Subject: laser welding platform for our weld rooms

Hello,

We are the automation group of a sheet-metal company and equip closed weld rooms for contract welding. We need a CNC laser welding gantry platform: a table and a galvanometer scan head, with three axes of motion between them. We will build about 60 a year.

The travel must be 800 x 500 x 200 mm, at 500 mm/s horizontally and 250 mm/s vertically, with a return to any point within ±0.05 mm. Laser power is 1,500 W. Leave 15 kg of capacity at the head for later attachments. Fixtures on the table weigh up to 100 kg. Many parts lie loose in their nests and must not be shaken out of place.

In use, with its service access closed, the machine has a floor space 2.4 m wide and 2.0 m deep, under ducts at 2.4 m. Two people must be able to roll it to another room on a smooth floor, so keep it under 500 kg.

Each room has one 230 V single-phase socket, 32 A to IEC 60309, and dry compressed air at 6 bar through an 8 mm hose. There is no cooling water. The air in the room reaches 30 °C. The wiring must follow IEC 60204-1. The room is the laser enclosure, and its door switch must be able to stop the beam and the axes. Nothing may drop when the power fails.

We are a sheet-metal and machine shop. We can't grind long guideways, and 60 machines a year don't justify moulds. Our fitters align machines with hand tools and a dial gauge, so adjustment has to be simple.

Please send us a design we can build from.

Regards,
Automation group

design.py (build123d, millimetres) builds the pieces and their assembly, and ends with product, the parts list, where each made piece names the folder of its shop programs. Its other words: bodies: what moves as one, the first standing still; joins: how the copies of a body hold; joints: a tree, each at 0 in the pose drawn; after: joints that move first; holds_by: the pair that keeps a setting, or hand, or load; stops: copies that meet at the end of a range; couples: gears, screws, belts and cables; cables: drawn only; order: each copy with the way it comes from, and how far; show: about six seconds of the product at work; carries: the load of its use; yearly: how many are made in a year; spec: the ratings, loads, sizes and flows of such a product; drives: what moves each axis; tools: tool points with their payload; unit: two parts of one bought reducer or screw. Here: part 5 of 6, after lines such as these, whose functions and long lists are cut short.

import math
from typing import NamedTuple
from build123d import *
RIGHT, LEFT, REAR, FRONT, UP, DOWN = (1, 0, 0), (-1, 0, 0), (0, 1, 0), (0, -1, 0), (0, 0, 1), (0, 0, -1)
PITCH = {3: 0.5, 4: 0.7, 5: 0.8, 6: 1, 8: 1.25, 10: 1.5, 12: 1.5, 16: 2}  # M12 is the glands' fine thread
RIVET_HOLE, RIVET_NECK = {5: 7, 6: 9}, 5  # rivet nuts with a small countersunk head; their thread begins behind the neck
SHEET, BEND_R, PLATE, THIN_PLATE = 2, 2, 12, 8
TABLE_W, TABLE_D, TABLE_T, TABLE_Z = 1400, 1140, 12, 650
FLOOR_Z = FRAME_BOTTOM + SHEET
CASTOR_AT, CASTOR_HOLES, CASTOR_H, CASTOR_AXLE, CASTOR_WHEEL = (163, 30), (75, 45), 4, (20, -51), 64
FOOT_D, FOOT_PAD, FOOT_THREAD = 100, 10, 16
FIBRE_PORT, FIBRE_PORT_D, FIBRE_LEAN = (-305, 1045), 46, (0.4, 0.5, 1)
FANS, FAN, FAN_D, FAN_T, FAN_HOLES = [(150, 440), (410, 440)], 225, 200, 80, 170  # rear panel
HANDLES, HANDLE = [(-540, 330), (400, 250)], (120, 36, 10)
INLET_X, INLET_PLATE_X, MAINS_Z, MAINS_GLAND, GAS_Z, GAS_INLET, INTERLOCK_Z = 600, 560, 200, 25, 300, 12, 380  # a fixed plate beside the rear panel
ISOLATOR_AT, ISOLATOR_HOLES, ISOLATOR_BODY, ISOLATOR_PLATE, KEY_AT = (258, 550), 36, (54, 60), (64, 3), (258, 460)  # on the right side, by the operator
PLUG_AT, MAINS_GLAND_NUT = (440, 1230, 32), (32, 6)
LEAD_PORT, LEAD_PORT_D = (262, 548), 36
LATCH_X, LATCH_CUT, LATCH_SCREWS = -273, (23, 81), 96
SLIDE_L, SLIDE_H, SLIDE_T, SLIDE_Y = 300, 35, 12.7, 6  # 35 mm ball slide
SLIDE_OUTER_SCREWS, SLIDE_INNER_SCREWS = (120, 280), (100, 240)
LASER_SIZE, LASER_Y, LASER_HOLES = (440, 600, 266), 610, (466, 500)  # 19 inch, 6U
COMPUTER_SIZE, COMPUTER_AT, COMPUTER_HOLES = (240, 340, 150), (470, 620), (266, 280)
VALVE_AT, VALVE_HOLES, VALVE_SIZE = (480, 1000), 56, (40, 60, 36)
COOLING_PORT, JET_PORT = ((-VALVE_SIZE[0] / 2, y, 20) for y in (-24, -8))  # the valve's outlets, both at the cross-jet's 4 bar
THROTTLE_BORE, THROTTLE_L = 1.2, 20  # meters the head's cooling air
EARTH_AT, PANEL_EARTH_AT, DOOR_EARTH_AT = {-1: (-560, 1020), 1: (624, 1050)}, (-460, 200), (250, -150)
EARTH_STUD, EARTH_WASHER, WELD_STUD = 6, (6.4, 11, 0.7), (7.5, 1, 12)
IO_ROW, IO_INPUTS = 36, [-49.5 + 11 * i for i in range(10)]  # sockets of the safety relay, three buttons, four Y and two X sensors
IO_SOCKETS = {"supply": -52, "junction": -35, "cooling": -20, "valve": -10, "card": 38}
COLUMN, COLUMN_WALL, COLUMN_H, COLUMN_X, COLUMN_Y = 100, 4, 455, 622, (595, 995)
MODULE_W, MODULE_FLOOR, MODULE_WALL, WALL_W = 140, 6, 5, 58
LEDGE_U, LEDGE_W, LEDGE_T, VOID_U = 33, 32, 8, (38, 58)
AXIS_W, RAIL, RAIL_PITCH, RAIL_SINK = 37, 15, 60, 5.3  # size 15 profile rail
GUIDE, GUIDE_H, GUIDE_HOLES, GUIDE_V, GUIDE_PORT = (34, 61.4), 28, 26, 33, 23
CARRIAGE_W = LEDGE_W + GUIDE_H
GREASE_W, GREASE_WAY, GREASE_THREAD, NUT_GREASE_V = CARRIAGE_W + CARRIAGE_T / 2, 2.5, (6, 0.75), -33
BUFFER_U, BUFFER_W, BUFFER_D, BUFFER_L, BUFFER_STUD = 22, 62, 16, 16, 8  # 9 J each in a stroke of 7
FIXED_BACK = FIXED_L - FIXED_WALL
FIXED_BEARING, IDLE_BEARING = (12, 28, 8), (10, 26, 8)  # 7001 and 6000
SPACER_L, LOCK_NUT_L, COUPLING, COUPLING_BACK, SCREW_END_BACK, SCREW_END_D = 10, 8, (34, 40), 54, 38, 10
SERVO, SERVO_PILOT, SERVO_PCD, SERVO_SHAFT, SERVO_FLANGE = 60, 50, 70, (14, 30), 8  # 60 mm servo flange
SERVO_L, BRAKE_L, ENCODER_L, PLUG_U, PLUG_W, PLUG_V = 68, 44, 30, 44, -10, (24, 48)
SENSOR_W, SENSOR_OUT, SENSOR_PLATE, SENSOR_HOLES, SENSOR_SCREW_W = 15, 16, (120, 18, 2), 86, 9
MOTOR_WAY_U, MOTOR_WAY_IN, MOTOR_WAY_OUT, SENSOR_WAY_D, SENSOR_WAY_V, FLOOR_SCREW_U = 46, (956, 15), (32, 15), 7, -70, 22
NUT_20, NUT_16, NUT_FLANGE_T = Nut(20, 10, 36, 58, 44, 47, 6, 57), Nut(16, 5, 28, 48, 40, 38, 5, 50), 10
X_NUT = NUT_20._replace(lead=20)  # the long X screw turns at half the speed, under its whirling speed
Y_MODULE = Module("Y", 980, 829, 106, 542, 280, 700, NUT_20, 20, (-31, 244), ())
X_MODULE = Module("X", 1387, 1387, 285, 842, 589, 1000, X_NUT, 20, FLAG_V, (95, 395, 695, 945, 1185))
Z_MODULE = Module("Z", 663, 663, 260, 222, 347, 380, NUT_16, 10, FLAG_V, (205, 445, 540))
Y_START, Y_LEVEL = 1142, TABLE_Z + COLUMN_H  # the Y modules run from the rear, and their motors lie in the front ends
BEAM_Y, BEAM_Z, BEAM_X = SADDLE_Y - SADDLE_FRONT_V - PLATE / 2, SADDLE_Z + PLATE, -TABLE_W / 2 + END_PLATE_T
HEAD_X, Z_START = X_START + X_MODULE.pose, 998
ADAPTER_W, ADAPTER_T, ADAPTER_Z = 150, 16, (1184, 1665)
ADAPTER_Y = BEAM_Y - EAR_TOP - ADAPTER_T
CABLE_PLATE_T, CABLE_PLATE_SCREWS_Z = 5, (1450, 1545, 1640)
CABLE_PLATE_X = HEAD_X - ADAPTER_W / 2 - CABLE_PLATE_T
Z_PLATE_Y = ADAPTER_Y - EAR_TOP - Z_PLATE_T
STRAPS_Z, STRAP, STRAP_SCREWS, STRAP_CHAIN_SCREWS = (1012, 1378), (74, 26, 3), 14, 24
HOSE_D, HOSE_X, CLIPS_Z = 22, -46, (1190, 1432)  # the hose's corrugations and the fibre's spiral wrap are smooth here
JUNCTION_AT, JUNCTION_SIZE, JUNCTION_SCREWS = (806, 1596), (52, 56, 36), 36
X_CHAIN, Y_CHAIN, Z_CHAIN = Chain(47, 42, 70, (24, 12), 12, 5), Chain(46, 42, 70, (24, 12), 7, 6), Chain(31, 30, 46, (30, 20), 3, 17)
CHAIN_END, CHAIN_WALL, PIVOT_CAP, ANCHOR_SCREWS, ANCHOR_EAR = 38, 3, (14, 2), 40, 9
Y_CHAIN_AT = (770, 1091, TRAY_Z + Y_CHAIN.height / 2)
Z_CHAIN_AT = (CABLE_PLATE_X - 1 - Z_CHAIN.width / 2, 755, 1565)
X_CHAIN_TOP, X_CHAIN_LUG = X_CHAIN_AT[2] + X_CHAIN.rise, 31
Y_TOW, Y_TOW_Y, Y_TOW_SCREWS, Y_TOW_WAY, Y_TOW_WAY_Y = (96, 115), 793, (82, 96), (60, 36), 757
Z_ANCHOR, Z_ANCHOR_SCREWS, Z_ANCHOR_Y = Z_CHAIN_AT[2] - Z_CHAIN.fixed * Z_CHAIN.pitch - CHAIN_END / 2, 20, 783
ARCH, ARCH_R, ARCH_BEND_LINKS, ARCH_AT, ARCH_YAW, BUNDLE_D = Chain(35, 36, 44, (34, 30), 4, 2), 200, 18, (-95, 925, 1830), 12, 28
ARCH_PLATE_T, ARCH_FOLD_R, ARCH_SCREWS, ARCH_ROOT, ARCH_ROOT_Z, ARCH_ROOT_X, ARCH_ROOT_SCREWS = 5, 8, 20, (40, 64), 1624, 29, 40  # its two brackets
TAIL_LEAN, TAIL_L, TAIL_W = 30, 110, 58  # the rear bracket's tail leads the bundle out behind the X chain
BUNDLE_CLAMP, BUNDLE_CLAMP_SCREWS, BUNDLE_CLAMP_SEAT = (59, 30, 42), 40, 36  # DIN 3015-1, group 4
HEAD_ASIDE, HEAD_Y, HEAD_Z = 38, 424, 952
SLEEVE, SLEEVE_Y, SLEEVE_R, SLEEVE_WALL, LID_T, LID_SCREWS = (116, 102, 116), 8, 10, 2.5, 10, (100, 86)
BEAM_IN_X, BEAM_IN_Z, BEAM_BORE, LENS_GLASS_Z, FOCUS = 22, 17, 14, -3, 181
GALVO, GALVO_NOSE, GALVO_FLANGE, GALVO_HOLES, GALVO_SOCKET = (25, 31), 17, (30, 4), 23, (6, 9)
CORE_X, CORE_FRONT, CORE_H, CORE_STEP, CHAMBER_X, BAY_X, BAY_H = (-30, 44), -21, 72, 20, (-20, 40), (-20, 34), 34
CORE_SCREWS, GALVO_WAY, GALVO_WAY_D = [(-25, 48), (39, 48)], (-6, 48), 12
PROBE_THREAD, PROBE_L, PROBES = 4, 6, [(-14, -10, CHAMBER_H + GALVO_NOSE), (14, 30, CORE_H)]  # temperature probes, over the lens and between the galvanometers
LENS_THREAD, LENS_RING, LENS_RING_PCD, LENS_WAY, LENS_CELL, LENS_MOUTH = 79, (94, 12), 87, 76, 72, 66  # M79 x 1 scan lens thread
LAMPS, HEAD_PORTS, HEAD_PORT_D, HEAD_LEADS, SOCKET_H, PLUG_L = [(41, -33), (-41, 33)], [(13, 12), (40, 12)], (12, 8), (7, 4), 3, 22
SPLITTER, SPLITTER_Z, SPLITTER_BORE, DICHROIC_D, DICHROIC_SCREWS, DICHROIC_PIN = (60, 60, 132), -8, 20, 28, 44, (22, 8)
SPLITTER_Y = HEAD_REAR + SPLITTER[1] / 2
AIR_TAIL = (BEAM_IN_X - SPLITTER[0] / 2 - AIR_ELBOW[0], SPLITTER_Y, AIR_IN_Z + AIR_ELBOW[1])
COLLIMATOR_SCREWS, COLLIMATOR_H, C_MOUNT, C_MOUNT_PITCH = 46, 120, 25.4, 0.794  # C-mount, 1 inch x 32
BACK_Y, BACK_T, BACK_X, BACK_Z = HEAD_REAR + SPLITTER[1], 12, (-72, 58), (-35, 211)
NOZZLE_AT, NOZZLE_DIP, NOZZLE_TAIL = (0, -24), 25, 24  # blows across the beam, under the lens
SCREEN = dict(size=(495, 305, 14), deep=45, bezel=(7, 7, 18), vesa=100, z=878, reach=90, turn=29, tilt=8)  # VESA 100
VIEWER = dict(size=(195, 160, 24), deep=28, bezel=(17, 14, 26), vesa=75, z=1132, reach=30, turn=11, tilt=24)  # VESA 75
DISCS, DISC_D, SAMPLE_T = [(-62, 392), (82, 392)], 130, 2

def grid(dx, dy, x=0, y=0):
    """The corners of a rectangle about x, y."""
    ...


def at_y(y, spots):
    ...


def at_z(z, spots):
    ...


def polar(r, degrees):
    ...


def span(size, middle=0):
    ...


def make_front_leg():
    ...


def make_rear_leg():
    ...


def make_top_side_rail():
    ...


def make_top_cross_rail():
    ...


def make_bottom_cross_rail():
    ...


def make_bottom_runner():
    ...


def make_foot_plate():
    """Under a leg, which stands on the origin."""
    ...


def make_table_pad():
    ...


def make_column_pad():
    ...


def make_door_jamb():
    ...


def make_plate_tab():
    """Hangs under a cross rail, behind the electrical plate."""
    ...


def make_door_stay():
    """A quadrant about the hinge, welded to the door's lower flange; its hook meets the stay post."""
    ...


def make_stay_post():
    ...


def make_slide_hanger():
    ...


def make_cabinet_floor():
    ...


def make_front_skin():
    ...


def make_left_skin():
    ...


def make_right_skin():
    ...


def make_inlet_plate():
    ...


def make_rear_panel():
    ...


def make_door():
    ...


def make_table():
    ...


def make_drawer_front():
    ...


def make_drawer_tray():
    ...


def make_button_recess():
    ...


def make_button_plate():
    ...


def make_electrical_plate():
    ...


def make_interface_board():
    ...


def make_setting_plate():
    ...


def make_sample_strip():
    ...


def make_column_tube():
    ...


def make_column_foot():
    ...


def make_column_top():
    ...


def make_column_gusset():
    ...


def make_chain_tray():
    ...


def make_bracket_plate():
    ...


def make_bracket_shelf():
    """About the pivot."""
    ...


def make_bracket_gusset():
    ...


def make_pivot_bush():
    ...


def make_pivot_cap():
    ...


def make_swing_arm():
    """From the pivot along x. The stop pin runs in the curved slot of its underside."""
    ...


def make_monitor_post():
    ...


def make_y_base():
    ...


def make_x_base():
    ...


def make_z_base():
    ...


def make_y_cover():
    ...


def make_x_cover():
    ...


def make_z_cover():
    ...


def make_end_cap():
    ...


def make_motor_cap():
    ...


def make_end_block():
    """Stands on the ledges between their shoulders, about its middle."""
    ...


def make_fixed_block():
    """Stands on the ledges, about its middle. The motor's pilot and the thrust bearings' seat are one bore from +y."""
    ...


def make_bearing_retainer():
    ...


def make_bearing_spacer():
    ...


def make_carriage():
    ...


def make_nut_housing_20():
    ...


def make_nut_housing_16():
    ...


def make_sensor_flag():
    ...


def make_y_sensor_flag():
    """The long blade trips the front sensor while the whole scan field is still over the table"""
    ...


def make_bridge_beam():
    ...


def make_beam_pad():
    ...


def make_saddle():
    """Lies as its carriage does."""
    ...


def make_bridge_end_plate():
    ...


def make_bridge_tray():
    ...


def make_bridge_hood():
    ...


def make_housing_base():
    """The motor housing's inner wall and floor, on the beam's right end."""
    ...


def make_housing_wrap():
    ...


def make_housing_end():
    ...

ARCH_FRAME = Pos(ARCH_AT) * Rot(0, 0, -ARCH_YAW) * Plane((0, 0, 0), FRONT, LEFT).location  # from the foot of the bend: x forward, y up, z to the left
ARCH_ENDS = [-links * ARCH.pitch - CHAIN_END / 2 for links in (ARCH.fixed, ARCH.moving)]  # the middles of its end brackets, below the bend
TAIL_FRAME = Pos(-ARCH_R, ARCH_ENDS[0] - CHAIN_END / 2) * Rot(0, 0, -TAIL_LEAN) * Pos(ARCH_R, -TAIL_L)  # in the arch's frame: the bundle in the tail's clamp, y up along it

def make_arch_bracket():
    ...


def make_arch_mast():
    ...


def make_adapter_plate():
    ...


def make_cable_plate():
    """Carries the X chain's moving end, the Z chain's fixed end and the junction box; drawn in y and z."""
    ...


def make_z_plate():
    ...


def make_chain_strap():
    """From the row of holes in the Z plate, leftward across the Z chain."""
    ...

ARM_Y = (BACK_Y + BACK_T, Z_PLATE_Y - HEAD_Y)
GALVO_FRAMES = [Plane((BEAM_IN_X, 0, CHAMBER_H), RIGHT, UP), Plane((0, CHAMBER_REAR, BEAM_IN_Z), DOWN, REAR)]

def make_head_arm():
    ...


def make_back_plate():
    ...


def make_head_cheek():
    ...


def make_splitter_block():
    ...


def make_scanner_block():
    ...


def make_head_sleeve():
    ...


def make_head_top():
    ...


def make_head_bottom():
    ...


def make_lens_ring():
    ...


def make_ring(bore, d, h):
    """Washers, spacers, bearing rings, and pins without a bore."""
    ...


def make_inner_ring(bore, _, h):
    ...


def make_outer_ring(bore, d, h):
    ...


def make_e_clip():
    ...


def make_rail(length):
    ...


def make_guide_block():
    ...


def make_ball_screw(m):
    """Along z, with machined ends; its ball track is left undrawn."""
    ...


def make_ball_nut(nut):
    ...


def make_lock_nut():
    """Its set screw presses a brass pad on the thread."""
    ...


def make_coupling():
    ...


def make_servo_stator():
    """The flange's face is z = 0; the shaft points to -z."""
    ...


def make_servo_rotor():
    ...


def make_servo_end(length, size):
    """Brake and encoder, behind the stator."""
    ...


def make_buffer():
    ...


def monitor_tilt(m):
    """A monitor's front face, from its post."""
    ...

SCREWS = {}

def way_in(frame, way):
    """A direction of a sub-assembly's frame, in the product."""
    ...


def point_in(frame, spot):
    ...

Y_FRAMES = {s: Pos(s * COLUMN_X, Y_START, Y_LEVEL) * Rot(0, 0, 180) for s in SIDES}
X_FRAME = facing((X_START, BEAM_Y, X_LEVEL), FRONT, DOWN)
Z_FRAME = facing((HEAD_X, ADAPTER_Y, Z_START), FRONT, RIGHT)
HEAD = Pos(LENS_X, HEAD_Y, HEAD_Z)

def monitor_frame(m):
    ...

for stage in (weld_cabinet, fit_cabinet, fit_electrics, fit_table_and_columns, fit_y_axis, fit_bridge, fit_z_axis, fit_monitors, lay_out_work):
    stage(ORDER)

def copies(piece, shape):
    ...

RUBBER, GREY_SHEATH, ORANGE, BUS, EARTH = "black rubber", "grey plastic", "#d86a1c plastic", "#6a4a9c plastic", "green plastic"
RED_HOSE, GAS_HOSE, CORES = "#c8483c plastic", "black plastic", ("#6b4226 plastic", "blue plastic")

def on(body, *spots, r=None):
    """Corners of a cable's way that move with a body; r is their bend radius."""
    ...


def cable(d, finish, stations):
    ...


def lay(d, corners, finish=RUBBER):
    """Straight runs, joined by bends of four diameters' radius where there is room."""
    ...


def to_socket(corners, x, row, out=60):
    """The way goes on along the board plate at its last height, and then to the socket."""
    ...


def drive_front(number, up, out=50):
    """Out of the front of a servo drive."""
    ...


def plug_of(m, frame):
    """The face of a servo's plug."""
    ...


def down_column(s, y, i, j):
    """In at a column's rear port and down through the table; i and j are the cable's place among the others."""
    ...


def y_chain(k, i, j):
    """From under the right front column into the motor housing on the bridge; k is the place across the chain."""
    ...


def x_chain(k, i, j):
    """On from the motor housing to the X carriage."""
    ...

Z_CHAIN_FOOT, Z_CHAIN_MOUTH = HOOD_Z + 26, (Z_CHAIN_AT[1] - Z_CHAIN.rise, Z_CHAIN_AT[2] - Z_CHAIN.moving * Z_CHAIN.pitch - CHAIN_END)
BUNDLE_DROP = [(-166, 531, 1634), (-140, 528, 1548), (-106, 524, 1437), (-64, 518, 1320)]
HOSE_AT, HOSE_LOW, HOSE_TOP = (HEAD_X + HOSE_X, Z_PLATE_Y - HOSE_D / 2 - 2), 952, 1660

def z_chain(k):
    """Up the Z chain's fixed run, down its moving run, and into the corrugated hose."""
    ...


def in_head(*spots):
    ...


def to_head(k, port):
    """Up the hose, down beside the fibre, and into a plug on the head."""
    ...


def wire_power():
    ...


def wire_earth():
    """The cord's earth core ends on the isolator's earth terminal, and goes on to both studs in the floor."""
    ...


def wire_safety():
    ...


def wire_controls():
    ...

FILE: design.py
def wire_y_axis():
    m, void, (way_in_v, _), (way_out_v, _) = Y_MODULE, sum(VOID_U) / 2, MOTOR_WAY_IN, MOTOR_WAY_OUT
    for n, (s, frame) in enumerate(Y_FRAMES.items()):
        on_module = lambda *spots, r=None: on("frame", *[point_in(frame, spot) for spot in spots], r=r)
        turn = [(MOTOR_WAY_U, way_in_v - 50, 56), (MOTOR_WAY_U, way_in_v + 2, 56), (MOTOR_WAY_U, way_in_v + 2, 14), (void, way_out_v - 2, 14), (void, way_out_v - 2, -40)]
        drive, lane = drive_front(n, -20 * n, 70 + 12 * n), down_column(s, COLUMN_Y[1], -6, 0)
        across = [(lane[-1][1].X, lane[-1][1].Y, 555), (drive[1][1].X, 1062, 555) if s > 0 else (drive[1][1].X, 1006, drive[1][1].Z)]
        inside = on("frame", *across[s < 0:], *[(drive[1][1].X, 900, drive[1][1].Z)])
        lay(7, on("frame", plug_of(m, frame)) + on_module(*turn, r=21) + lane[:-1] + on("frame", (*across[0][:2], 620)) + inside + drive[::-1], ORANGE)
        for e, (v, y) in enumerate(zip(m.sensors[::-1], COLUMN_Y)):
            i, j = (0, 13) if s > 0 and not e else (7, 0)
            lane, drop = down_column(s, y, i, j), Y_START - y - 112
            run = on_module(*[(MODULE_W / 2 + 8, k, w) for k, w in ((v - 6, SENSOR_W - 1), (drop, SENSOR_W - 1), (drop, -45))]) + lane[:-1] + on("frame", (lane[-1][1].X, lane[-1][1].Y, 572 if e else 596))
            if s > 0:
                run += on("frame", (-380, lane[-1][1].Y - 12 * e, run[-1][1].Z))
            lay(3, to_socket(run, IO_INPUTS[4 + 2 * n + e], 1, 66 + 4 * (2 * n + e)))


def over_to_the_left(corners, x):
    """Under the table, from the right front column to the electrical plate."""
    first = corners[0][1]
    return on("frame", (x, first.Y, first.Z)) + corners


def from_computer(corners):
    first = corners[0][1]
    return on("frame", (first.X - 40, first.Y, FLOOR_Z + COMPUTER_SIZE[2]), (first.X - 40, first.Y, 360), (first.X, first.Y, 500)) + corners[1:]


def from_drive(number, corners, out):
    drive, first = drive_front(number, -10, out), corners[0][1]
    return drive + on("frame", (drive[1][1].X, first.Y + 45, 520)) + over_to_the_left(corners, drive[1][1].X)


def from_socket(x, row, corners, out):
    first = corners[0][1]
    return to_socket(corners[::-1] + on("frame", (-380, first.Y, first.Z)), x, row, out)


def wire_gantry():
    plug = plug_of(X_MODULE, X_FRAME)
    motor = y_chain(22, -8, -7)
    lay(7, from_drive(2, motor + on("bridge", (motor[-1][1].X, plug[1], motor[-1][1].Z), (motor[-1][1].X, *plug[1:]), plug), 45), ORANGE)
    for e, v in enumerate(X_MODULE.sensors):
        lane, void = y_chain(-26 + 4 * e, 13 * e - 3, 13 - 19 * e), sum(VOID_U) / 2 - 2 + 4 * e
        spots = [(void, X_MODULE.motor + 30), (void, v + SENSOR_WAY_V), (MODULE_W / 2 + 9, v + SENSOR_WAY_V), (MODULE_W / 2 + 9, v - 6)]
        lay(3, from_socket(IO_INPUTS[8 + e], 1, lane + on("bridge", *[point_in(X_FRAME, (*spot, SENSOR_W)) for spot in spots]), 84 + 4 * e))
    plug = plug_of(Z_MODULE, Z_FRAME)
    lay(7, from_drive(3, x_chain(12, -8, 5) + on("carriage", (HEAD_X + 40, 880, 1540), (plug[0] + 50, 790, 1600), (plug[0] + 50, 790, plug[2] + 30), (*plug[:2], plug[2] + 30), plug), 58), ORANGE)

    box_x, (box_y, box_z), (deep, high, _) = CABLE_PLATE_X - JUNCTION_SIZE[2] / 2, JUNCTION_AT, JUNCTION_SIZE
    lay(5, from_socket(IO_SOCKETS["junction"], -1, x_chain(-16, 0, -1) + on("carriage", (HEAD_X - 10, 885, box_z), (box_x, 885, box_z), (box_x, box_y + deep / 2, box_z)), 94))
    for e, v in enumerate(Z_MODULE.sensors):
        x, y, top = HEAD_X + MODULE_W / 2 + 8 + 5 * e, ADAPTER_Y - SENSOR_W, ADAPTER_Z[1] + 22
        past = [] if e else [(x, y, Z_START + v + 50), (x, ADAPTER_Y - 4, Z_START + v + 100)]
        lay(3, on("carriage", (x, y, Z_START + v + 6), *past, (x, y if e else ADAPTER_Y - 4, top), (x, 770, top), (box_x, 770 + 5 * e, top), (box_x, box_y - 8 + 16 * e, top - 25), (box_x, box_y - 8 + 16 * e, box_z + high / 2)))
    loop = on("carriage", (box_x, box_y, box_z - high / 2), (box_x, box_y - 10, 1497), (-262, 798, 1465), (-262, 795, 1415), (-250, 780, Z_CHAIN_FOOT), r=30)
    lay(HEAD_LEADS[1], loop + to_head(-4, HEAD_PORTS[1]))
    lay(3, in_head((*HEAD_PORTS[1], SLEEVE[2] + 1), (*HEAD_PORTS[1], 88), (*LAMPS[0], 88), (*LAMPS[0], -1)))
    lay(3, in_head((*LAMPS[0], -1), (*LAMPS[0], 102), (*LAMPS[1], 102), (*LAMPS[1], -1)))

    bond = x_chain(17, -3, -3)  # earths the carriage
    (x, y), first = EARTH_AT[1], bond[0][1]
    stud = on("frame", (x, y - 3, FLOOR_Z + 12), (x, y - 60, FLOOR_Z + 20), (first.X, 820, 400), (first.X, first.Y, 500))
    lay(3, stud + bond[1:] + on("carriage", (HEAD_X - 10, Z_ANCHOR_Y, Z_ANCHOR + 30), (CABLE_PLATE_X + CABLE_PLATE_T + 1.5, Z_ANCHOR_Y, Z_ANCHOR + Z_ANCHOR_SCREWS / 2)), EARTH)

    under_plate = on("carriage", (HEAD_X - 10, Z_CHAIN_AT[1], Z_CHAIN_FOOT))
    lay(HEAD_LEADS[0], from_computer(x_chain(2, 4, 6)) + under_plate + to_head(3, HEAD_PORTS[0]))
    lay(5, in_head((*HEAD_PORTS[0], SLEEVE[2] + 1), (*HEAD_PORTS[0], 92), (CORE_X[0], HEAD_PORTS[0][1], 92)))
    camera = ARM_Y[0] + 58
    lay(5, from_computer(x_chain(-8, 3, -10)) + under_plate + z_chain(0)[:-1] + in_head((-60, camera, HOSE_LOW - HEAD_Z), (-25, camera, BEAM_IN_Z), (BEAM_IN_X - 14, camera, BEAM_IN_Z)))
    first, second = (frame.from_local_coords((-GALVO_FLANGE[0] / 2, 0, GALVO[1] - GALVO_SOCKET[0] / 2)) for frame in GALVO_FRAMES)
    lay(3, in_head(first, (-12, 0, first.Z), (-12, 0, 82), (CORE_X[0], 0, 82)))
    lay(3, in_head(second, (*GALVO_WAY, 42), (*GALVO_WAY, 84), (GALVO_WAY[0], 24, 84), (CORE_X[0], 24, 84)))
    for x, y, z in PROBES:
        lay(2, in_head((x, y, z + PROBE_L), (x, y, 92), (CORE_X[0], y, 92)))
    lay(HOSE_D, on("slide", (Z_CHAIN_AT[0], *Z_CHAIN_MOUTH)) + z_chain(0)[-2:] + on("slide", (*HOSE_AT, HOSE_TOP - 90), (HOSE_AT[0] - 4, HOSE_AT[1] - 14, HOSE_TOP)))


def flowing(spots, first, last):
    """A smooth way through points; each is (body, point) or (body, point, direction)."""
    points = [Vector(spot[1]) for spot in spots]
    ways = [first, *[(b - a).normalized() + (c - b).normalized() for a, b, c in zip(points, points[1:], points[2:])], last]
    return [(spot[0], point, Vector(spot[2] if len(spot) > 2 else way).normalized()) for spot, point, way in zip(spots, points, ways)]


def lay_fibre():
    """The armoured fibre and two air hoses in one spiral wrap, bent to R200 or more. A free loop between the table and the tail's clamp follows X and Y."""
    in_arch = lambda body, spot, way: (body, point_in(ARCH_FRAME, (*spot, 0)), way_in(ARCH_FRAME, (*way, 0)))
    bend = [in_arch("slide", (ARCH_R + x, y), (y, -x)) for x, y in (polar(ARCH_R, a) for a in range(180, -1, -45))]
    tail = [("carriage", point_in(ARCH_FRAME * TAIL_FRAME, (0, y, (BUNDLE_CLAMP[2] - ARCH.width) / 2 * (1 - y / TAIL_L))), way_in(ARCH_FRAME * TAIL_FRAME, REAR)) for y in (0, TAIL_L)]
    cabinet = [(149, LASER_Y + LASER_SIZE[1] / 2, 177), (102, 1043, 185), (-19, 1117, 210), (-241, 1085, 283), (-323, 1045, 378), (-343, 1020, 508)]
    table = [(-256, 1102, 716), (-175, 1174, 749), (-56, 1235, 734), (83, 1237, 696), (194, 1190, 692), (271, 1122, 730), (309, 1054, 806), (302, 998, 930), (225, 1002, 1098)]
    bundle = flowing([
        *[("frame", spot) for spot in cabinet], ("frame", (*FIBRE_PORT, TABLE_Z - TABLE_T / 2), FIBRE_LEAN), *[("frame", spot) for spot in table],
        *[("carriage", spot) for spot in ((63, 1060, 1255), (-43, 1045, 1367))], *tail, in_arch("carriage", (0, ARCH_ENDS[0] - CHAIN_END / 2), (0, 1)), *bend,
        in_arch("slide", (2 * ARCH_R, ARCH_ENDS[1] - CHAIN_END / 2), (0, -1)), *[("slide", spot) for spot in BUNDLE_DROP],
        ("slide", point_in(HEAD, (BEAM_IN_X, SPLITTER_Y, SPLITTER_Z + SPLITTER[2] + COLLIMATOR_H))),
    ], REAR, DOWN)
    cable(BUNDLE_D, RUBBER, bundle)
    open_wrap, outside = (11, 27, 28), Vector(-0.5, -0.85, -0.2)

    def beside(aside):
        return [(body, spot + way.cross(outside).normalized() * aside + way.cross(outside).cross(way).normalized() * (13 if n in open_wrap else 5), way) for n, (body, spot, way) in enumerate(bundle)]

    (x, y), z = VALVE_AT, FLOOR_Z + 20
    to_elbow = [(-2, 96, 290), (*AIR_TAIL[:2], 190), AIR_TAIL]
    to_nozzle = [(36, 112, 290), (44, 146, 190), (48, 156, 60), (42, 178, -6), (18, 176, NOZZLE_AT[1]), (NOZZLE_AT[0], BACK_Y + NOZZLE_TAIL, NOZZLE_AT[1])]
    throttle_tail = (COOLING_PORT[0] - THROTTLE_L, *COOLING_PORT[1:])
    for aside, port, ends, last in ((-4, throttle_tail, to_elbow, DOWN), (4, JET_PORT, to_nozzle, FRONT)):
        valve = flowing([("frame", point_in(Pos(x, y, FLOOR_Z), port)), ("frame", (220, 1020 + 2 * aside, z + 45))], LEFT, LEFT)
        cable(8, RED_HOSE, valve + beside(aside)[2:-1] + flowing([("slide", point_in(HEAD, spot)) for spot in ends], DOWN, last))
    cable(8, GAS_HOSE, flowing([("frame", (INLET_X, TABLE_D - 8, GAS_Z)), ("frame", (540, 1080, 215)), ("frame", (x, y + 30, z))], FRONT, FRONT))


def wire_monitors():
    arm, (y, z) = "monitor arm", LEAD_PORT
    sleeve = [("frame", (-670, y, z), LEFT), ("frame", (-730, y, z), LEFT), ("frame", (-828, 275, 563)), (arm, (-888, 312, 595)), (arm, (-915, 345, 675))]
    cable(24, RUBBER, flowing([*sleeve, (arm, (-925, 360, 770))], LEFT, UP))
    for k, m, leaves, spots in ((-5, SCREEN, 3, [(85, 75, -215), (100, 75, -110), (100, SCREEN["deep"], -70)]), (5, VIEWER, 5, [(10, 165, -170), (-55, 85, -85), (-55, VIEWER["deep"], -48)])):
        at, front = monitor_frame(m) * monitor_tilt(m), COMPUTER_AT[1] - COMPUTER_SIZE[1] / 2
        inside = [("frame", (520 + 3 * k, front, 240)), ("frame", (360, 360 + k, 430), LEFT), ("frame", (-480, 360 + k, 490), LEFT)]
        within = [(body, Vector(spot) + (0, k, 0), *way) for body, spot, *way in sleeve[:leaves]]
        cable(5, RUBBER, flowing(inside + within + [(arm, point_in(at, spot)) for spot in spots], FRONT, way_in(at, FRONT)))


for stage in (wire_power, wire_earth, wire_safety, wire_controls, wire_y_axis, wire_gantry, lay_fibre, wire_monitors):
    stage()


# ================================================================ the product
S235, DC01, STAINLESS, BAR_STEEL = "mild steel S235", "steel DC01", "stainless steel 304", "free-cutting steel 11SMnPb30"
ALUMINIUM, EXTRUSION, BENDING_ALUMINIUM = "aluminium 6061-T6", "aluminium 6063-T6", "aluminium 5052-H32"
CREAM, RED, BLACK, SILVER, PLASTIC = "#e3e3d2 paint", "#6e0f1e paint", "black paint", "aluminium", "black plastic"
BLACK_ANODISED = "black anodised aluminium"
SERVO_NAME = "AC servo motor 400 W 230 V, 1.27 N m, 3000 rpm, 17 bit encoder"
BRAKED_SERVO_NAME = SERVO_NAME + ", 24 V holding brake"
GALVO_NAME = "flanged galvanometer motors +-15 V 10 W, 3 A peak, with position sensors and silica mirrors for a 10 mm beam of 2 kW"
ARCH_NAME = "closed drag chain 30 x 34 R200, end brackets with clamps and threaded inserts"
SLIDE_NAME = "ball-bearing drawer slide 35 x 300, with hold-in and hold-out detents of 15 N"
SERVO_TORQUE, SERVO_RPM, SCREW_EFFICIENCY, RAPID = (1.27, 3.8), 3000, 0.9, 500


def made(folder, material, finish, **more):
    return {"folder": folder, "material": material, "finish": finish, **more}


def bought(what, finish, material, grams, threads=None):
    return {"bought": what, "finish": finish, "material": material, "grams": grams, **({"threads": threads} if threads else {})}


def thread(male, d, pitch, start, end):
    return {"male": male, "d": d, "pitch": pitch, "from": list(start), "to": list(end)}


def tapped(d, spots, way, depth):
    return [thread(False, d, PITCH[d], spot, Vector(spot) + Vector(way) * depth) for spot in spots]


def lock_thread(m):
    return [thread(True, FIXED_BEARING[0], 1, (0, 0, m.motor - FIXED_BACK + 2 * FIXED_BEARING[2] + SPACER_L - 4), (0, 0, m.motor - COUPLING_BACK - 2))]


def sense_of(m):
    """Joint y counts toward the rear, against its modules."""
    return -1 if m is Y_MODULE else 1


def travel_of(m):
    """The joint's values on the first and on the second buffers."""
    return [sense_of(m) * (end - m.pose) for end in (m.low, m.high)]


def slide_joint(name, m, frame, on, moves):
    return {"name": name, "type": "slide", "on": on, "moves": moves, "at": point_in(frame, (0, m.pose, AXIS_W)), "axis": way_in(frame, (0, sense_of(m), 0)), "range": sorted(travel_of(m))}


def screw_drive(joint, m, kind, number):
    rated, peak = (round(2 * math.pi * torque * SCREW_EFFICIENCY / m.nut.lead * 1000, -1) for torque in SERVO_TORQUE)
    return {"joint": joint, "by": [f"{kind} stator-{number}", f"{kind} rotor-{number}"], "rated": rated, "peak": peak, "speed": min(SERVO_RPM / 60 * m.nut.lead, RAPID), "brake": joint == "z"}


SPINDLES = [  # body, the axis it drives, module, frame, what carries it, its number among its kind
    ("left screw", "y", Y_MODULE, Y_FRAMES[-1], "frame", 1), ("right screw", "y", Y_MODULE, Y_FRAMES[1], "frame", 2),
    ("x screw", "x", X_MODULE, X_FRAME, "bridge", 1), ("z screw", "z", Z_MODULE, Z_FRAME, "carriage", 1),
]

PIECES = {
    "Front leg": made("front_leg", S235, CREAM),
    "Rear leg": made("rear_leg", S235, CREAM),
    "Top side rail": made("top_side_rail", S235, CREAM),
    "Top cross rail": made("top_cross_rail", S235, CREAM),
    "Bottom cross rail": made("bottom_cross_rail", S235, CREAM),
    "Bottom runner": made("bottom_runner", S235, CREAM),
    "Table pad": made("table_pad", S235, CREAM),
    "Column pad": made("column_pad", S235, CREAM),
    "Door jamb": made("door_jamb", S235, CREAM),
    "Plate tab": made("plate_tab", S235, CREAM),
    "Door stay": made("door_stay", S235, CREAM),
    "Stay post": made("stay_post", S235, CREAM),
    "Slide hanger": made("slide_hanger", S235, CREAM),
    "Column tube": made("column_tube", S235, CREAM),
    "Column foot": made("column_foot", S235, CREAM),
    "Column top": made("column_top", S235, CREAM),
    "Column gusset": made("column_gusset", S235, CREAM),
    "Bridge beam": made("bridge_beam", S235, CREAM),
    "Beam pad": made("beam_pad", S235, CREAM),
    "Saddle": made("saddle", S235, CREAM),
    "Bridge end plate": made("bridge_end_plate", S235, CREAM),
    "Bracket plate": made("bracket_plate", S235, CREAM),
    "Bracket shelf": made("bracket_shelf", S235, CREAM),
    "Bracket gusset": made("bracket_gusset", S235, CREAM),
    "Cabinet floor": made("cabinet_floor", DC01, CREAM),
    "Front skin": made("front_skin", DC01, CREAM),
    "Left skin": made("left_skin", DC01, CREAM),
    "Right skin": made("right_skin", DC01, CREAM),
    "Rear panel": made("rear_panel", DC01, CREAM),
    "Inlet plate": made("inlet_plate", DC01, CREAM),
    "Door": made("door", DC01, CREAM),
    "Button recess": made("button_recess", DC01, CREAM),
    "Chain tray": made("chain_tray", DC01, CREAM),
    "Bridge tray": made("bridge_tray", DC01, CREAM),
    "Bridge hood": made("bridge_hood", DC01, CREAM),
    "Housing base": made("housing_base", DC01, CREAM),
    "Housing wrap": made("housing_wrap", DC01, CREAM),
    "Housing end": made("housing_end", DC01, CREAM),
    "Foot plate": made("foot_plate", S235, CREAM, threads=tapped(FOOT_THREAD, [(0, 0, -PLATE / 2)], UP, PLATE) + tapped(6, at_z(-PLATE / 2, grid(*CASTOR_HOLES, *CASTOR_AT)), UP, PLATE)),
    "Drawer front": made("drawer_front", DC01, RED),
    "Drawer tray": made("drawer_tray", DC01, RED),
    "Table": made("table", ALUMINIUM, "#8f959e anodised aluminium"),
    "Button plate": made("button_plate", STAINLESS, "stainless steel"),
    "Electrical plate": made("electrical_plate", "galvanised steel DX51D", "zinc steel"),
    "Interface board": made("interface_board", "FR4", "green plastic"),
    "Setting plate": made("setting_plate", S235, CREAM),
    "Cable plate": made("cable_plate", ALUMINIUM, BLACK_ANODISED),
    "Arch bracket": made("arch_bracket", BENDING_ALUMINIUM, BLACK_ANODISED),
    "Arch mast": made("arch_mast", BENDING_ALUMINIUM, SILVER),
    "Sample disc": {**bought("workpiece, stainless disc 130 x 2", "stainless steel", STAINLESS, 210), "prop": True},
    "Sample strip": {**bought("workpiece, stainless strip 140 x 28 x 2", "stainless steel", STAINLESS, 62), "prop": True},
    "Y base": made("y_base", EXTRUSION, SILVER),
    "X base": made("x_base", EXTRUSION, SILVER),
    "Z base": made("z_base", EXTRUSION, SILVER),
    "Y cover": made("y_cover", EXTRUSION, SILVER),
    "X cover": made("x_cover", EXTRUSION, SILVER),
    "Z cover": made("z_cover", EXTRUSION, SILVER),
    "End cap": made("end_cap", ALUMINIUM, RED),
    "Motor cap": made("motor_cap", ALUMINIUM, RED),
    "End block": made("end_block", ALUMINIUM, SILVER),
    "Fixed block": made("fixed_block", ALUMINIUM, SILVER),
    "Carriage": made("carriage", ALUMINIUM, SILVER),
    "Nut housing 20": made("nut_housing_20", ALUMINIUM, SILVER),
    "Nut housing 16": made("nut_housing_16", ALUMINIUM, SILVER),
    "Adapter plate": made("adapter_plate", ALUMINIUM, SILVER),
    "Z plate": made("z_plate", ALUMINIUM, SILVER),
    "Chain strap": made("chain_strap", ALUMINIUM, SILVER),
    "Head arm": made("head_arm", ALUMINIUM, SILVER),
    "Back plate": made("back_plate", ALUMINIUM, SILVER),
    "Head cheek": made("head_cheek", ALUMINIUM, SILVER),
    "Splitter block": made("splitter_block", ALUMINIUM, SILVER),
    "Head top": made("head_top", ALUMINIUM, SILVER),
    "Swing arm": made("swing_arm", ALUMINIUM, SILVER),
    "Monitor post": made("monitor_post", ALUMINIUM, SILVER),
    "Head bottom": made("head_bottom", ALUMINIUM, SILVER),
    "Scanner block": made("scanner_block", ALUMINIUM, BLACK_ANODISED),
    "Head sleeve": made("head_sleeve", EXTRUSION, "#94122c anodised aluminium"),
    "Lens ring": made("lens_ring", ALUMINIUM, BLACK_ANODISED, threads=[thread(False, LENS_THREAD, 1, (0, 0, 0), (0, 0, LENS_RING[1]))]),
    "Bearing retainer": made("bearing_retainer", BAR_STEEL, "blackened steel"),
    "Bearing spacer": made("bearing_spacer", BAR_STEEL, "blackened steel"),
    "Sensor flag": made("sensor_flag", STAINLESS, "stainless steel"),
    "Y sensor flag": made("y_sensor_flag", STAINLESS, "stainless steel"),
    "Pivot bush": made("pivot_bush", BAR_STEEL, "chrome"),
    "Pivot cap": made("pivot_cap", BAR_STEEL, "chrome"),
    "Y rail": bought("linear guide HGH15CA, rail 700 with two blocks", "steel", "steel", 1015),
    "Y guide block": bought("linear guide HGH15CA, rail 700 with two blocks", "steel", "steel", 180, tapped(4, at_z(CARRIAGE_W, grid(GUIDE_HOLES, GUIDE_HOLES)), DOWN, 7)),
    "Y ball screw": bought("ball screw 20 x 10 C5 with flanged nut, Y axis", "chrome", "steel", 1860, lock_thread(Y_MODULE)),
    "Y ball nut": bought("ball screw 20 x 10 C5 with flanged nut, Y axis", "steel", "steel", 330),
    "X rail": bought("linear guide HGH15CA, rail 1000 with two blocks", "steel", "steel", 1450),
    "X guide block": bought("linear guide HGH15CA, rail 1000 with two blocks", "steel", "steel", 180, tapped(4, at_z(CARRIAGE_W, grid(GUIDE_HOLES, GUIDE_HOLES)), DOWN, 7)),
    "X ball screw": bought("ball screw 20 x 20 C5 with flanged nut, X axis", "chrome", "steel", 2790, lock_thread(X_MODULE)),
    "X ball nut": bought("ball screw 20 x 20 C5 with flanged nut, X axis", "steel", "steel", 330),
    "Z rail": bought("linear guide HGH15CA, rail 380 with two blocks", "steel", "steel", 550),

    "Z guide block": bought("linear guide HGH15CA, rail 380 with two blocks", "steel", "steel", 180, tapped(4, at_z(CARRIAGE_W, grid(GUIDE_HOLES, GUIDE_HOLES)), DOWN, 7)),
    "Z ball screw": bought("ball screw 16 x 5 C5 with flanged nut, Z axis", "chrome", "steel", 700, lock_thread(Z_MODULE)),
    "Z ball nut": bought("ball screw 16 x 5 C5 with flanged nut, Z axis", "steel", "steel", 190),
    "Fixed bearing outer": bought("angular contact ball bearing 7001, ground for a preloaded pair", "steel", "steel", 15),
    "Fixed bearing inner": bought("angular contact ball bearing 7001, ground for a preloaded pair", "steel", "steel", 7),
    "Idle bearing outer": {"bought": "BEARING 6000"},
    "Idle bearing inner": {"bought": "BEARING 6000"},
    "Lock nut": bought("bearing lock nut RN12, M12 x 1, with locking set screw", "blackened steel", "steel", 15, [thread(False, FIXED_BEARING[0], 1, (0, 0, 0), (0, 0, LOCK_NUT_L))]),
    "E-clip": {"bought": "DIN6799 8"},
    "Coupling": bought("clamp-type double disc coupling 34 x 40, bores 10 and 14, 6 N m", SILVER, "aluminium", 80),
    "Servo stator": bought(SERVO_NAME, BLACK, "steel", 850),
    "Servo rotor": bought(SERVO_NAME, "steel", "steel", 300),
    "Servo encoder": bought(SERVO_NAME, SILVER, "aluminium", 130),
    "Braked servo stator": bought(BRAKED_SERVO_NAME, BLACK, "steel", 850),
    "Braked servo rotor": bought(BRAKED_SERVO_NAME, "steel", "steel", 300),
    "Braked servo encoder": bought(BRAKED_SERVO_NAME, SILVER, "aluminium", 130),
    "Servo brake": bought(BRAKED_SERVO_NAME, BLACK, "steel", 450),
    "Buffer": bought("elastomer profile damper 16 x 16, 9 J in a stroke of 7 mm, M5 stud", "black rubber", "TPU", 6, [thread(True, 5, PITCH[5], (0, 0, 0), (0, 0, -BUFFER_STUD))]),
    "Limit sensor": bought("slotted photo sensor 24 V, 5 mm gap, on its adjusting plate", "light grey plastic", "PBT-GF30", 18),
    "Lead duct": bought("aluminium cable duct 18 x 12 x 360", SILVER, "aluminium", 55),
    "Tie mount": bought("push-in cable tie mount for a 6.5 hole", "white plastic", "PA6", 1),
    "Grease nipple": bought("flush grease nipple DIN 3405 A, M6 x 0.75", "zinc steel", "steel", 2, [thread(True, *GREASE_THREAD, (0, 0, 0), (0, 0, -5))]),
    "Dowel": {"bought": "ISO2338 6x16"},
    "Diamond pin": bought("hardened and ground diamond dowel pin, 6 m6 x 16", "steel", "steel", 3),
    "Stop pin": bought("hardened dowel pin ISO 8734, 6 m6 x 30", "steel", "steel", 7),
    "X chain run": bought("drag chain 36 x 60 R75, X axis, end brackets with threaded inserts", PLASTIC, "PA6-GF30", 520),
    "X chain loop": bought("drag chain 36 x 60 R75, X axis, end brackets with threaded inserts", PLASTIC, "PA6-GF30", 480, tapped(5, [(X_CHAIN.moving * X_CHAIN.pitch + CABLE_PLATE_T, y, 0) for y in span(2 * X_CHAIN_LUG, X_CHAIN.rise)], RIGHT, 10)),
    "X chain pivot": bought("drag chain 36 x 60 R75, X axis, end brackets with threaded inserts", "#e0b020 plastic", "PA6", 0.4),
    "Y chain run": bought("drag chain 36 x 60 R75, Y axis, end brackets with threaded inserts", PLASTIC, "PA6-GF30", 290),
    "Y chain loop": bought("drag chain 36 x 60 R75, Y axis, end brackets with threaded inserts", PLASTIC, "PA6-GF30", 640, tapped(5, at_y(BEAM_Z - Y_CHAIN_AT[2], grid(*Y_TOW_SCREWS[::-1], Y_CHAIN_AT[1] - Y_TOW_Y, 0)), FRONT, 12)),
    "Z chain run": bought("drag chain 24 x 36 R50, closed, brackets with threaded inserts", PLASTIC, "PA6-GF30", 90, tapped(4, [(x, Z_CHAIN_AT[1] - Z_ANCHOR_Y, Z_CHAIN_AT[0] - CABLE_PLATE_X) for x in span(Z_ANCHOR_SCREWS, Z_CHAIN_AT[2] - Z_ANCHOR)], UP, 12)),
    "Z chain loop": bought("drag chain 24 x 36 R50, closed, brackets with threaded inserts", PLASTIC, "PA6-GF30", 480, tapped(4, [(Z_CHAIN_AT[2] - z, Z_CHAIN_AT[1] - Z_PLATE_Y, a) for z in STRAPS_Z for a in span(STRAP_CHAIN_SCREWS)], FRONT, 6)),
    "Fibre arch run": bought(ARCH_NAME, PLASTIC, "PA6-GF30", 120, tapped(5, [(0, y, -ARCH.width / 2) for y in span(ARCH_SCREWS, ARCH_ENDS[0])], UP, 7.5)),
    "Fibre arch": bought(ARCH_NAME, PLASTIC, "PA6-GF30", 560, tapped(5, [(2 * ARCH_R, y, -ARCH.width / 2) for y in span(ARCH_SCREWS, ARCH_ENDS[1])], UP, 7.5)),
    "Bundle clamp": bought("two-part hose clamp DIN 3015-1, group 4, for 28", PLASTIC, "PP", 30),
    "Clamp nut": {"bought": "ISO7040 M6"},
    "Hose clip": bought("conduit P-clip 22", "zinc steel", "steel", 12),
    "Junction box": bought("sensor junction box 24 V, 4 ports, M4 inserts", PLASTIC, "PA6", 70, tapped(4, [(0, y, 0) for y in span(JUNCTION_SCREWS)], UP, 8)),
    "Galvanometer": bought(GALVO_NAME, "steel", "steel", 95),
    "Scan mirror": bought(GALVO_NAME, "chrome", "steel", 11),
    "Long scan mirror": bought(GALVO_NAME, "chrome", "steel", 13),
    "Galvo driver": bought("two-axis galvanometer driver board, SL2-100, +-15 V 5 A, with two temperature inputs", "green plastic", "FR4", 90),
    "Temperature probe": bought("screw-in NTC temperature sensor 10 k, M4, with lead", "brass", "brass", 3, [thread(True, PROBE_THREAD, PITCH[PROBE_THREAD], (0, 0, 0), (0, 0, -PROBE_L))]),
    "Field lens": bought("f-theta lens 160 mm, 1080 nm, M79 x 1, with protective window", BLACK, "aluminium", 400, [thread(True, LENS_THREAD, 1, (0, 0, 0), (0, 0, 9))]),
    "Lens window": bought("f-theta lens 160 mm, 1080 nm, M79 x 1, with protective window", "clear", "glass", 33),
    "Collimator": bought("fibre collimator 60 mm, 10 mm beam, air-cooled QBH socket, 1.5 kW", BLACK, "aluminium", 520),
    "Dichroic drawer": bought("dichroic mirror 1080 nm, 45 degrees, in its holder", BLACK, "aluminium", 50),
    "Camera": bought("C-mount camera 12 V 2 W with lens and filter", BLACK, "aluminium", 140, [thread(True, C_MOUNT, C_MOUNT_PITCH, (0, 0, 0), (0, 0, -8))]),
    "Spot lamp": bought("LED spot 24 V 1 W, M6", "white plastic", "aluminium", 5, [thread(True, 6, PITCH[6], (0, 0, 0), (0, 0, -9))]),
    "Gas nozzle": bought("cross-jet nozzle M8, with ball swivel and tail for 8 mm hose", "brass", "brass", 28, [thread(True, 8, PITCH[8], (0, 0, 0), (0, 0, -BACK_T))]),
    "Air elbow": bought("hose elbow M5, for 8 mm hose", "chrome", "brass", 9, [thread(True, 5, PITCH[5], (0, 0, 0), (0, 0, -5))]),
    "Air vent": bought("flat sintered breather M8", "chrome", "brass", 4, [thread(True, 8, PITCH[8], (0, 0, 0), (0, 0, -7))]),
    "Scanner socket": bought("Y-coded panel connector M12, 30 V, four power poles of 6 A and two data pairs, with its cable plug", "chrome", "brass", 12, [thread(True, 12, PITCH[12], (0, 0, 0), (0, 0, 1 - LID_T))]),
    "Scanner plug": bought("Y-coded panel connector M12, 30 V, four power poles of 6 A and two data pairs, with its cable plug", PLASTIC, "TPU", 8),
    "Lamp socket": bought("keyed panel connector M8, 30 V 3 A, 3 poles, with its cable plug", "chrome", "brass", 5, [thread(True, 8, PITCH[8], (0, 0, 0), (0, 0, 1 - LID_T))]),
    "Lamp plug": bought("keyed panel connector M8, 30 V 3 A, 3 poles, with its cable plug", PLASTIC, "TPU", 3),
    "Column grommet": bought("rubber grommet 40 x 35", "black rubber", "rubber", 5),
    "Oval grommet": bought("oval rubber grommet 56 x 24", "black rubber", "rubber", 4),
    "Housing grommet": bought("rubber grommet 13 x 9", "black rubber", "rubber", 1),
    "Rivet nut M5": {**bought("knurled rivet nut M5, small countersunk head, for 3 mm", "steel", "steel", 2, tapped(5, [(0, 0, -RIVET_NECK)], DOWN, 6)), "set": True},
    "Rivet nut M6": {**bought("knurled rivet nut M6, small countersunk head, for 3 mm", "steel", "steel", 4, tapped(6, [(0, 0, -RIVET_NECK)], DOWN, 7)), "set": True},
    "Clinch nut M3": {"bought": "CLINCH M3"},
    "Clinch nut M4": {"bought": "CLINCH M4"},
    "Clinch nut M5": {"bought": "CLINCH M5"},
    "Mains plug": bought("mains plug IEC 60309, 230 V 32 A, 2P+E", "blue plastic", "PA6", 190),
    "Levelling foot": bought("levelling foot 100, M16 x 72, with rubber pad", "chrome", "steel", 520, [thread(True, FOOT_THREAD, 2, (0, 0, 58), (0, 0, 130))]),
    "Foot pad": bought("levelling foot 100, M16 x 72, with rubber pad", "#c8622c plastic", "TPU", 85),
    "Foot nut": {"bought": "ISO4032 M16"},
    "Castor fork": bought("low heavy-duty plate castor 64 x 32, 83 high, 300 kg", "blackened steel", "steel", 450),
    "Castor wheel": bought("low heavy-duty plate castor 64 x 32, 83 high, 300 kg", PLASTIC, "PA6", 130),
    "Hinge socket": bought("weld-on barrel hinge 12 x 50", CREAM, S235, 14),
    "Hinge leaf": bought("weld-on barrel hinge 12 x 50", CREAM, S235, 33),
    "Door latch": bought("flush cabinet lock with quarter-turn cam", BLACK, "zinc", 180, tapped(4, [(0, y, 0) for y in span(LATCH_SCREWS)], DOWN, 5)),
    "Latch cam": bought("flush cabinet lock with quarter-turn cam", "zinc steel", "steel", 28),
    "Slide channel": bought(SLIDE_NAME, "zinc steel", "steel", 190, tapped(4, [(0, y, 0) for y in SLIDE_OUTER_SCREWS], LEFT, 6)),
    "Slide runner": bought(SLIDE_NAME, "zinc steel", "steel", 130, tapped(4, [(-SLIDE_T, y, 0) for y in SLIDE_INNER_SCREWS], RIGHT, 6)),
    "Lead grommet": bought("rubber grommet 36 x 28", "black rubber", "rubber", 9),
    "Fibre grommet": bought("split strain-relief grommet 46, with a slanted grip for 28", "black rubber", "rubber", 26),
    "Port cap": bought("desk port cap 80", PLASTIC, "ABS", 70),
    "Push button": bought("lit push button 22 mm, 24 V", "#3848e8 plastic", "PC", 30, [thread(True, 22, 1, (0, 0, 0), (0, 0, -20))]),
    "Stop button": bought("emergency stop button 22 mm, two break contacts 24 V 3 A", "#8c1a22 plastic", "PC", 50, [thread(True, 22, 1, (0, 0, 0), (0, 0, -20))]),
    "Button nut": bought("panel nut M22 x 1", "zinc steel", "brass", 7, [thread(False, 22, 1, (0, 0, 0), (0, 0, 5))]),
    "Keyboard": bought("wireless keyboard", PLASTIC, "ABS", 550),
    "Mouse": bought("wireless mouse", PLASTIC, "ABS", 90),
    "Monitor": bought("LCD monitor 21.5 inch, 12 V 20 W, VESA 100", PLASTIC, "ABS", 2100, tapped(4, at_y(SCREEN["deep"], grid(SCREEN["vesa"], SCREEN["vesa"])), FRONT, 10)),
    "Monitor screen": bought("LCD monitor 21.5 inch, 12 V 20 W, VESA 100", "#27305c plastic", "glass", 500),
    "Monitor mount": bought("pole clamp 32 with tilted VESA 100 plate", BLACK, "aluminium", 420),
    "Camera monitor": bought("LCD monitor 8 inch, 12 V 6 W, VESA 75", PLASTIC, "ABS", 420, tapped(4, at_y(VIEWER["deep"], grid(VIEWER["vesa"], VIEWER["vesa"])), FRONT, 10)),
    "Camera monitor screen": bought("LCD monitor 8 inch, 12 V 6 W, VESA 75", "#141826 plastic", "glass", 90),
    "Camera monitor mount": bought("pole clamp 32 with tilted VESA 75 plate", BLACK, "aluminium", 260),
    "Friction washer": bought("bronze thrust washer 20 x 32 x 1", "brass", "phosphor bronze", 4),
    "Disc spring": bought("disc spring DIN 2093 C 40, 40 x 20.4 x 1, free height 2.3", "blackened steel", "spring steel", 7),
    "Laser source": bought("air-cooled fibre laser 1500 W with its own fans and a two-channel interlock, 230 V 4.5 kW, 19 inch 6U, QBH", "dark grey paint", "steel", 39000),
    "Computer": bought("industrial computer 230 V 200 W with motion and scanner cards", BLACK, "steel", 6000),
    "Servo drive": bought("servo drive 230 V 400 W, 2.8 A, 8.4 A peak, with safe torque off, limit inputs and brake contact", "dark grey plastic", "PC-ABS V0", 900),
    "Mains filter": bought("mains filter 250 V 32 A", "zinc steel", "steel", 480),
    "Gas valve": bought("twin solenoid air valve 24 V 2 x 5 W with filter and regulator", "brass", "brass", 480, tapped(5, [COOLING_PORT], RIGHT, 7)),
    "Air throttle": bought("fixed orifice fitting M5, 1.2 mm, for 8 mm hose", "brass", "brass", 7, [thread(True, 5, PITCH[5], (0, 0, 0), (0, 0, -5))]),
    "DIN rail": bought("top-hat rail 35 x 7.5 x 560", "zinc steel", "steel", 190),
    "Wiring duct": bought("slotted wiring duct 40 x 40 x 560", "grey plastic", "PVC", 140),
    "Circuit breaker": bought("two-pole breaker C32 with 30 mA earth fault trip", "white plastic", "PC-ABS V0", 240),
    "Contactor": bought("safety contactor 40 A, 24 V coil, with mirror contact", "light grey plastic", "PC-ABS V0", 380),
    "Terminal row": bought("row of 14 terminals for 6 mm2, 41 A", "grey plastic", "PC-ABS V0", 190),
    "Drive breaker": bought("miniature breaker C10, 1P+N", "white plastic", "PC-ABS V0", 120),
    "Control breaker": bought("miniature breaker C6, 1P+N", "white plastic", "PC-ABS V0", 120),
    "Safety relay": bought("two-channel safety relay 24 V with monitored reset, two undelayed make contacts, two delayed by up to 3 s, and an undelayed status output", "yellow plastic", "PC-ABS V0", 190),
    "24 V supply": bought("power supply 230 V to 24 V 10 A", "light grey plastic", "PC-ABS V0", 950),
    "Fuse terminal": bought("two-level fuse terminal, link 5 x 20 T 2 A, with a through level for 0 V", PLASTIC, "PC-ABS V0", 20),
    "Scanner supply": bought("power supply 230 V to +-15 V 5 A", "light grey plastic", "PC-ABS V0", 600),
    "Fan": bought("axial fan 225 x 80, 230 V 64 W, 900 m3/h, with thermal cut-out and plug-in lead", BLACK, "aluminium", 2000, [t for z, way in ((0, UP), (FAN_T, DOWN)) for t in tapped(4, at_z(z, grid(FAN_HOLES, FAN_HOLES)), way, 10)]),
    "Fan guard": bought("wire finger guard 225, 5 mm gaps", "chrome", "steel", 140),
    "Hanger pin": bought("shoulder screw M5, neck 7 x 4, head 11", "zinc steel", "steel", 5, [thread(True, 5, PITCH[5], (0, 0, 0), (0, 0, -12))]),
    "Panel handle": bought("bow handle 120, M5", BLACK, "aluminium", 38, tapped(5, [(x, 0, 0) for x in span(HANDLE[0])], UP, 12)),
    "Key switch": bought("key switch 22 mm, two make contacts 24 V 3 A", "chrome", "zinc", 60, [thread(True, 22, 1, (0, 0, 0), (0, 0, -20))]),
    "Interlock socket": bought("panel socket M12, 30 V 2 A, 8 poles, for the room's door switch and warning lamp", "chrome", "brass", 12, [thread(True, 12, PITCH[12], (0, 0, 0), (0, 0, 1 - LID_T))]),
    "Isolator handle": bought("lockable rotary handle 64 x 64", "red plastic", "PA6-GF30 V0", 45),
    "Isolator": bought("rotary mains isolator 230 V 32 A, two poles and an earth terminal", "red plastic", "PA6-GF30 V0", 170, tapped(4, at_z(0, grid(ISOLATOR_HOLES, ISOLATOR_HOLES)), UP, 10)),
    "Mains gland": bought("cable gland M25 x 1.5, clamps 13 to 18", PLASTIC, "PA6", 19, [thread(True, MAINS_GLAND, 1.5, (0, 0, 0), (0, 0, -8))]),
    "Mains gland nut": bought("gland nut M25 x 1.5", PLASTIC, "PA6", 3, [thread(False, MAINS_GLAND, 1.5, (0, 0, 0), (0, 0, MAINS_GLAND_NUT[1]))]),
    "Gas inlet": bought("bulkhead fitting M12 x 1.5 for 8 mm hose", "brass", "brass", 25, [thread(True, GAS_INLET, 1.5, (0, 0, 0), (0, 0, -8))]),
    "Gas inlet nut": {"bought": "ISO4035 M12x1.5"},
    "Standoff": {"bought": "STANDOFF M3x10"},
    "Earth stud": {"bought": "STUD M6x16"},
    "Weld stud": bought("weld stud ISO 13918 PT M6 x 12", "steel", S235, 3, [thread(True, EARTH_STUD, PITCH[6], (0, 0, WELD_STUD[1]), (0, 0, WELD_STUD[2]))]),
    "Toothed washer": bought("toothed lock washer DIN 6797 A 6.4", "zinc steel", "spring steel", 0.3),
    "Earth nut": {"bought": "ISO4032 M6"},
    **{piece: {"bought": size} for piece, size in SCREWS.items()},
}

if __name__ == "__main__":
    assembly = Compound(children=[
        *copies("Front leg", make_front_leg()),  # Front leg
        *copies("Rear leg", make_rear_leg()),  # Rear leg
        *copies("Top side rail", make_top_side_rail()),  # Top side rail
        *copies("Top cross rail", make_top_cross_rail()),  # Top cross rail
        *copies("Bottom cross rail", make_bottom_cross_rail()),  # Bottom cross rail
        *copies("Bottom runner", make_bottom_runner()),  # Bottom runner
        *copies("Table pad", make_table_pad()),  # Table pad
        *copies("Column pad", make_column_pad()),  # Column pad
        *copies("Door jamb", make_door_jamb()),  # Door jamb
        *copies("Plate tab", make_plate_tab()),  # Plate tab
        *copies("Door stay", make_door_stay()),  # Door stay
        *copies("Stay post", make_stay_post()),  # Stay post
        *copies("Slide hanger", make_slide_hanger()),  # Slide hanger
        *copies("Column tube", make_column_tube()),  # Column tube
        *copies("Column foot", make_column_foot()),  # Column foot
        *copies("Column top", make_column_top()),  # Column top
        *copies("Column gusset", make_column_gusset()),  # Column gusset
        *copies("Bridge beam", make_bridge_beam()),  # Bridge beam
        *copies("Beam pad", make_beam_pad()),  # Beam pad
        *copies("Saddle", make_saddle()),  # Saddle
        *copies("Bridge end plate", make_bridge_end_plate()),  # Bridge end plate
        *copies("Bracket plate", make_bracket_plate()),  # Bracket plate
        *copies("Bracket shelf", make_bracket_shelf()),  # Bracket shelf
        *copies("Bracket gusset", make_bracket_gusset()),  # Bracket gusset
        *copies("Cabinet floor", make_cabinet_floor()),  # Cabinet floor
        *copies("Front skin", make_front_skin()),  # Front skin
        *copies("Left skin", make_left_skin()),  # Left skin
        *copies("Right skin", make_right_skin()),  # Right skin
        *copies("Rear panel", make_rear_panel()),  # Rear panel
        *copies("Inlet plate", make_inlet_plate()),  # Inlet plate
        *copies("Door", make_door()),  # Door
        *copies("Button recess", make_button_recess()),  # Button recess
        *copies("Chain tray", make_chain_tray()),  # Chain tray
        *copies("Bridge tray", make_bridge_tray()),  # Bridge tray
        *copies("Bridge hood", make_bridge_hood()),  # Bridge hood
        *copies("Housing base", make_housing_base()),  # Housing base
        *copies("Housing wrap", make_housing_wrap()),  # Housing wrap
        *copies("Housing end", make_housing_end()),  # Housing end
        *copies("Foot plate", make_foot_plate()),  # Foot plate
        *copies("Drawer front", make_drawer_front()),  # Drawer front
        *copies("Drawer tray", make_drawer_tray()),  # Drawer tray
        *copies("Table", make_table()),  # Table
        *copies("Button plate", make_button_plate()),  # Button plate
        *copies("Electrical plate", make_electrical_plate()),  # Electrical plate
        *copies("Interface board", make_interface_board()),  # Interface board
        *copies("Setting plate", make_setting_plate()),  # Setting plate
        *copies("Cable plate", make_cable_plate()),  # Cable plate
        *copies("Arch bracket", make_arch_bracket()),  # Arch bracket
        *copies("Arch mast", make_arch_mast()),  # Arch mast
        *copies("Sample disc", make_ring(0, DISC_D, SAMPLE_T)),  # Sample disc
        *copies("Sample strip", make_sample_strip()),  # Sample strip
        *copies("Y base", make_y_base()),  # Y base
        *copies("X base", make_x_base()),  # X base
        *copies("Z base", make_z_base()),  # Z base
        *copies("Y cover", make_y_cover()),  # Y cover
        *copies("X cover", make_x_cover()),  # X cover
        *copies("Z cover", make_z_cover()),  # Z cover
        *copies("End cap", make_end_cap()),  # End cap
        *copies("Motor cap", make_motor_cap()),  # Motor cap
        *copies("End block", make_end_block()),  # End block
        *copies("Fixed block", make_fixed_block()),  # Fixed block
        *copies("Carriage", make_carriage()),  # Carriage
        *copies("Nut housing 20", make_nut_housing_20()),  # Nut housing 20
        *copies("Nut housing 16", make_nut_housing_16()),  # Nut housing 16
        *copies("Adapter plate", make_adapter_plate()),  # Adapter plate
        *copies("Z plate", make_z_plate()),  # Z plate
        *copies("Chain strap", make_chain_strap()),  # Chain strap
        *copies("Head arm", make_head_arm()),  # Head arm
        *copies("Back plate", make_back_plate()),  # Back plate
        *copies("Head cheek", make_head_cheek()),  # Head cheek
        *copies("Splitter block", make_splitter_block()),  # Splitter block
        *copies("Head top", make_head_top()),  # Head top
        *copies("Swing arm", make_swing_arm()),  # Swing arm
        *copies("Monitor post", make_monitor_post()),  # Monitor post
        *copies("Head bottom", make_head_bottom()),  # Head bottom
        *copies("Scanner block", make_scanner_block()),  # Scanner block
        *copies("Head sleeve", make_head_sleeve()),  # Head sleeve
        *copies("Lens ring", make_lens_ring()),  # Lens ring
        *copies("Bearing retainer", make_bearing_retainer()),  # Bearing retainer
        *copies("Bearing spacer", make_bearing_spacer()),  # Bearing spacer
        *copies("Sensor flag", make_sensor_flag()),  # Sensor flag
        *copies("Y sensor flag", make_y_sensor_flag()),  # Y sensor flag
        *copies("Pivot bush", make_pivot_bush()),  # Pivot bush
        *copies("Pivot cap", make_pivot_cap()),  # Pivot cap
        *copies("Y rail", make_rail(Y_MODULE.rail)),  # Y rail
        *copies("Y guide block", make_guide_block()),  # Y guide block
        *copies("Y ball screw", make_ball_screw(Y_MODULE)),  # Y ball screw
        *copies("Y ball nut", make_ball_nut(NUT_20)),  # Y ball nut
        *copies("X rail", make_rail(X_MODULE.rail)),  # X rail
        *copies("X guide block", make_guide_block()),  # X guide block
        *copies("X ball screw", make_ball_screw(X_MODULE)),  # X ball screw
        *copies("X ball nut", make_ball_nut(X_NUT)),  # X ball nut
        *copies("Z rail", make_rail(Z_MODULE.rail)),  # Z rail
        *copies("Z guide block", make_guide_block()),  # Z guide block
        *copies("Z ball screw", make_ball_screw(Z_MODULE)),  # Z ball screw
        *copies("Z ball nut", make_ball_nut(NUT_16)),  # Z ball nut
        *copies("Fixed bearing outer", make_outer_ring(*FIXED_BEARING)),  # Fixed bearing outer
        *copies("Fixed bearing inner", make_inner_ring(*FIXED_BEARING)),  # Fixed bearing inner
        *copies("Idle bearing outer", make_outer_ring(*IDLE_BEARING)),  # Idle bearing outer
        *copies("Idle bearing inner", make_inner_ring(*IDLE_BEARING)),  # Idle bearing inner
        *copies("Lock nut", make_lock_nut()),  # Lock nut
        *copies("E-clip", make_e_clip()),  # E-clip
        *copies("Coupling", make_coupling()),  # Coupling
        *copies("Servo stator", make_servo_stator()),  # Servo stator
        *copies("Servo rotor", make_servo_rotor()),  # Servo rotor
        *copies("Servo encoder", make_servo_end(ENCODER_L, SERVO - 2)),  # Servo encoder
        *copies("Braked servo stator", make_servo_stator()),  # Braked servo stator
        *copies("Braked servo rotor", make_servo_rotor()),  # Braked servo rotor
        *copies("Braked servo encoder", make_servo_end(ENCODER_L, SERVO - 2)),  # Braked servo encoder
        *copies("Servo brake", make_servo_end(BRAKE_L, SERVO)),  # Servo brake
        *copies("Buffer", make_buffer()),  # Buffer
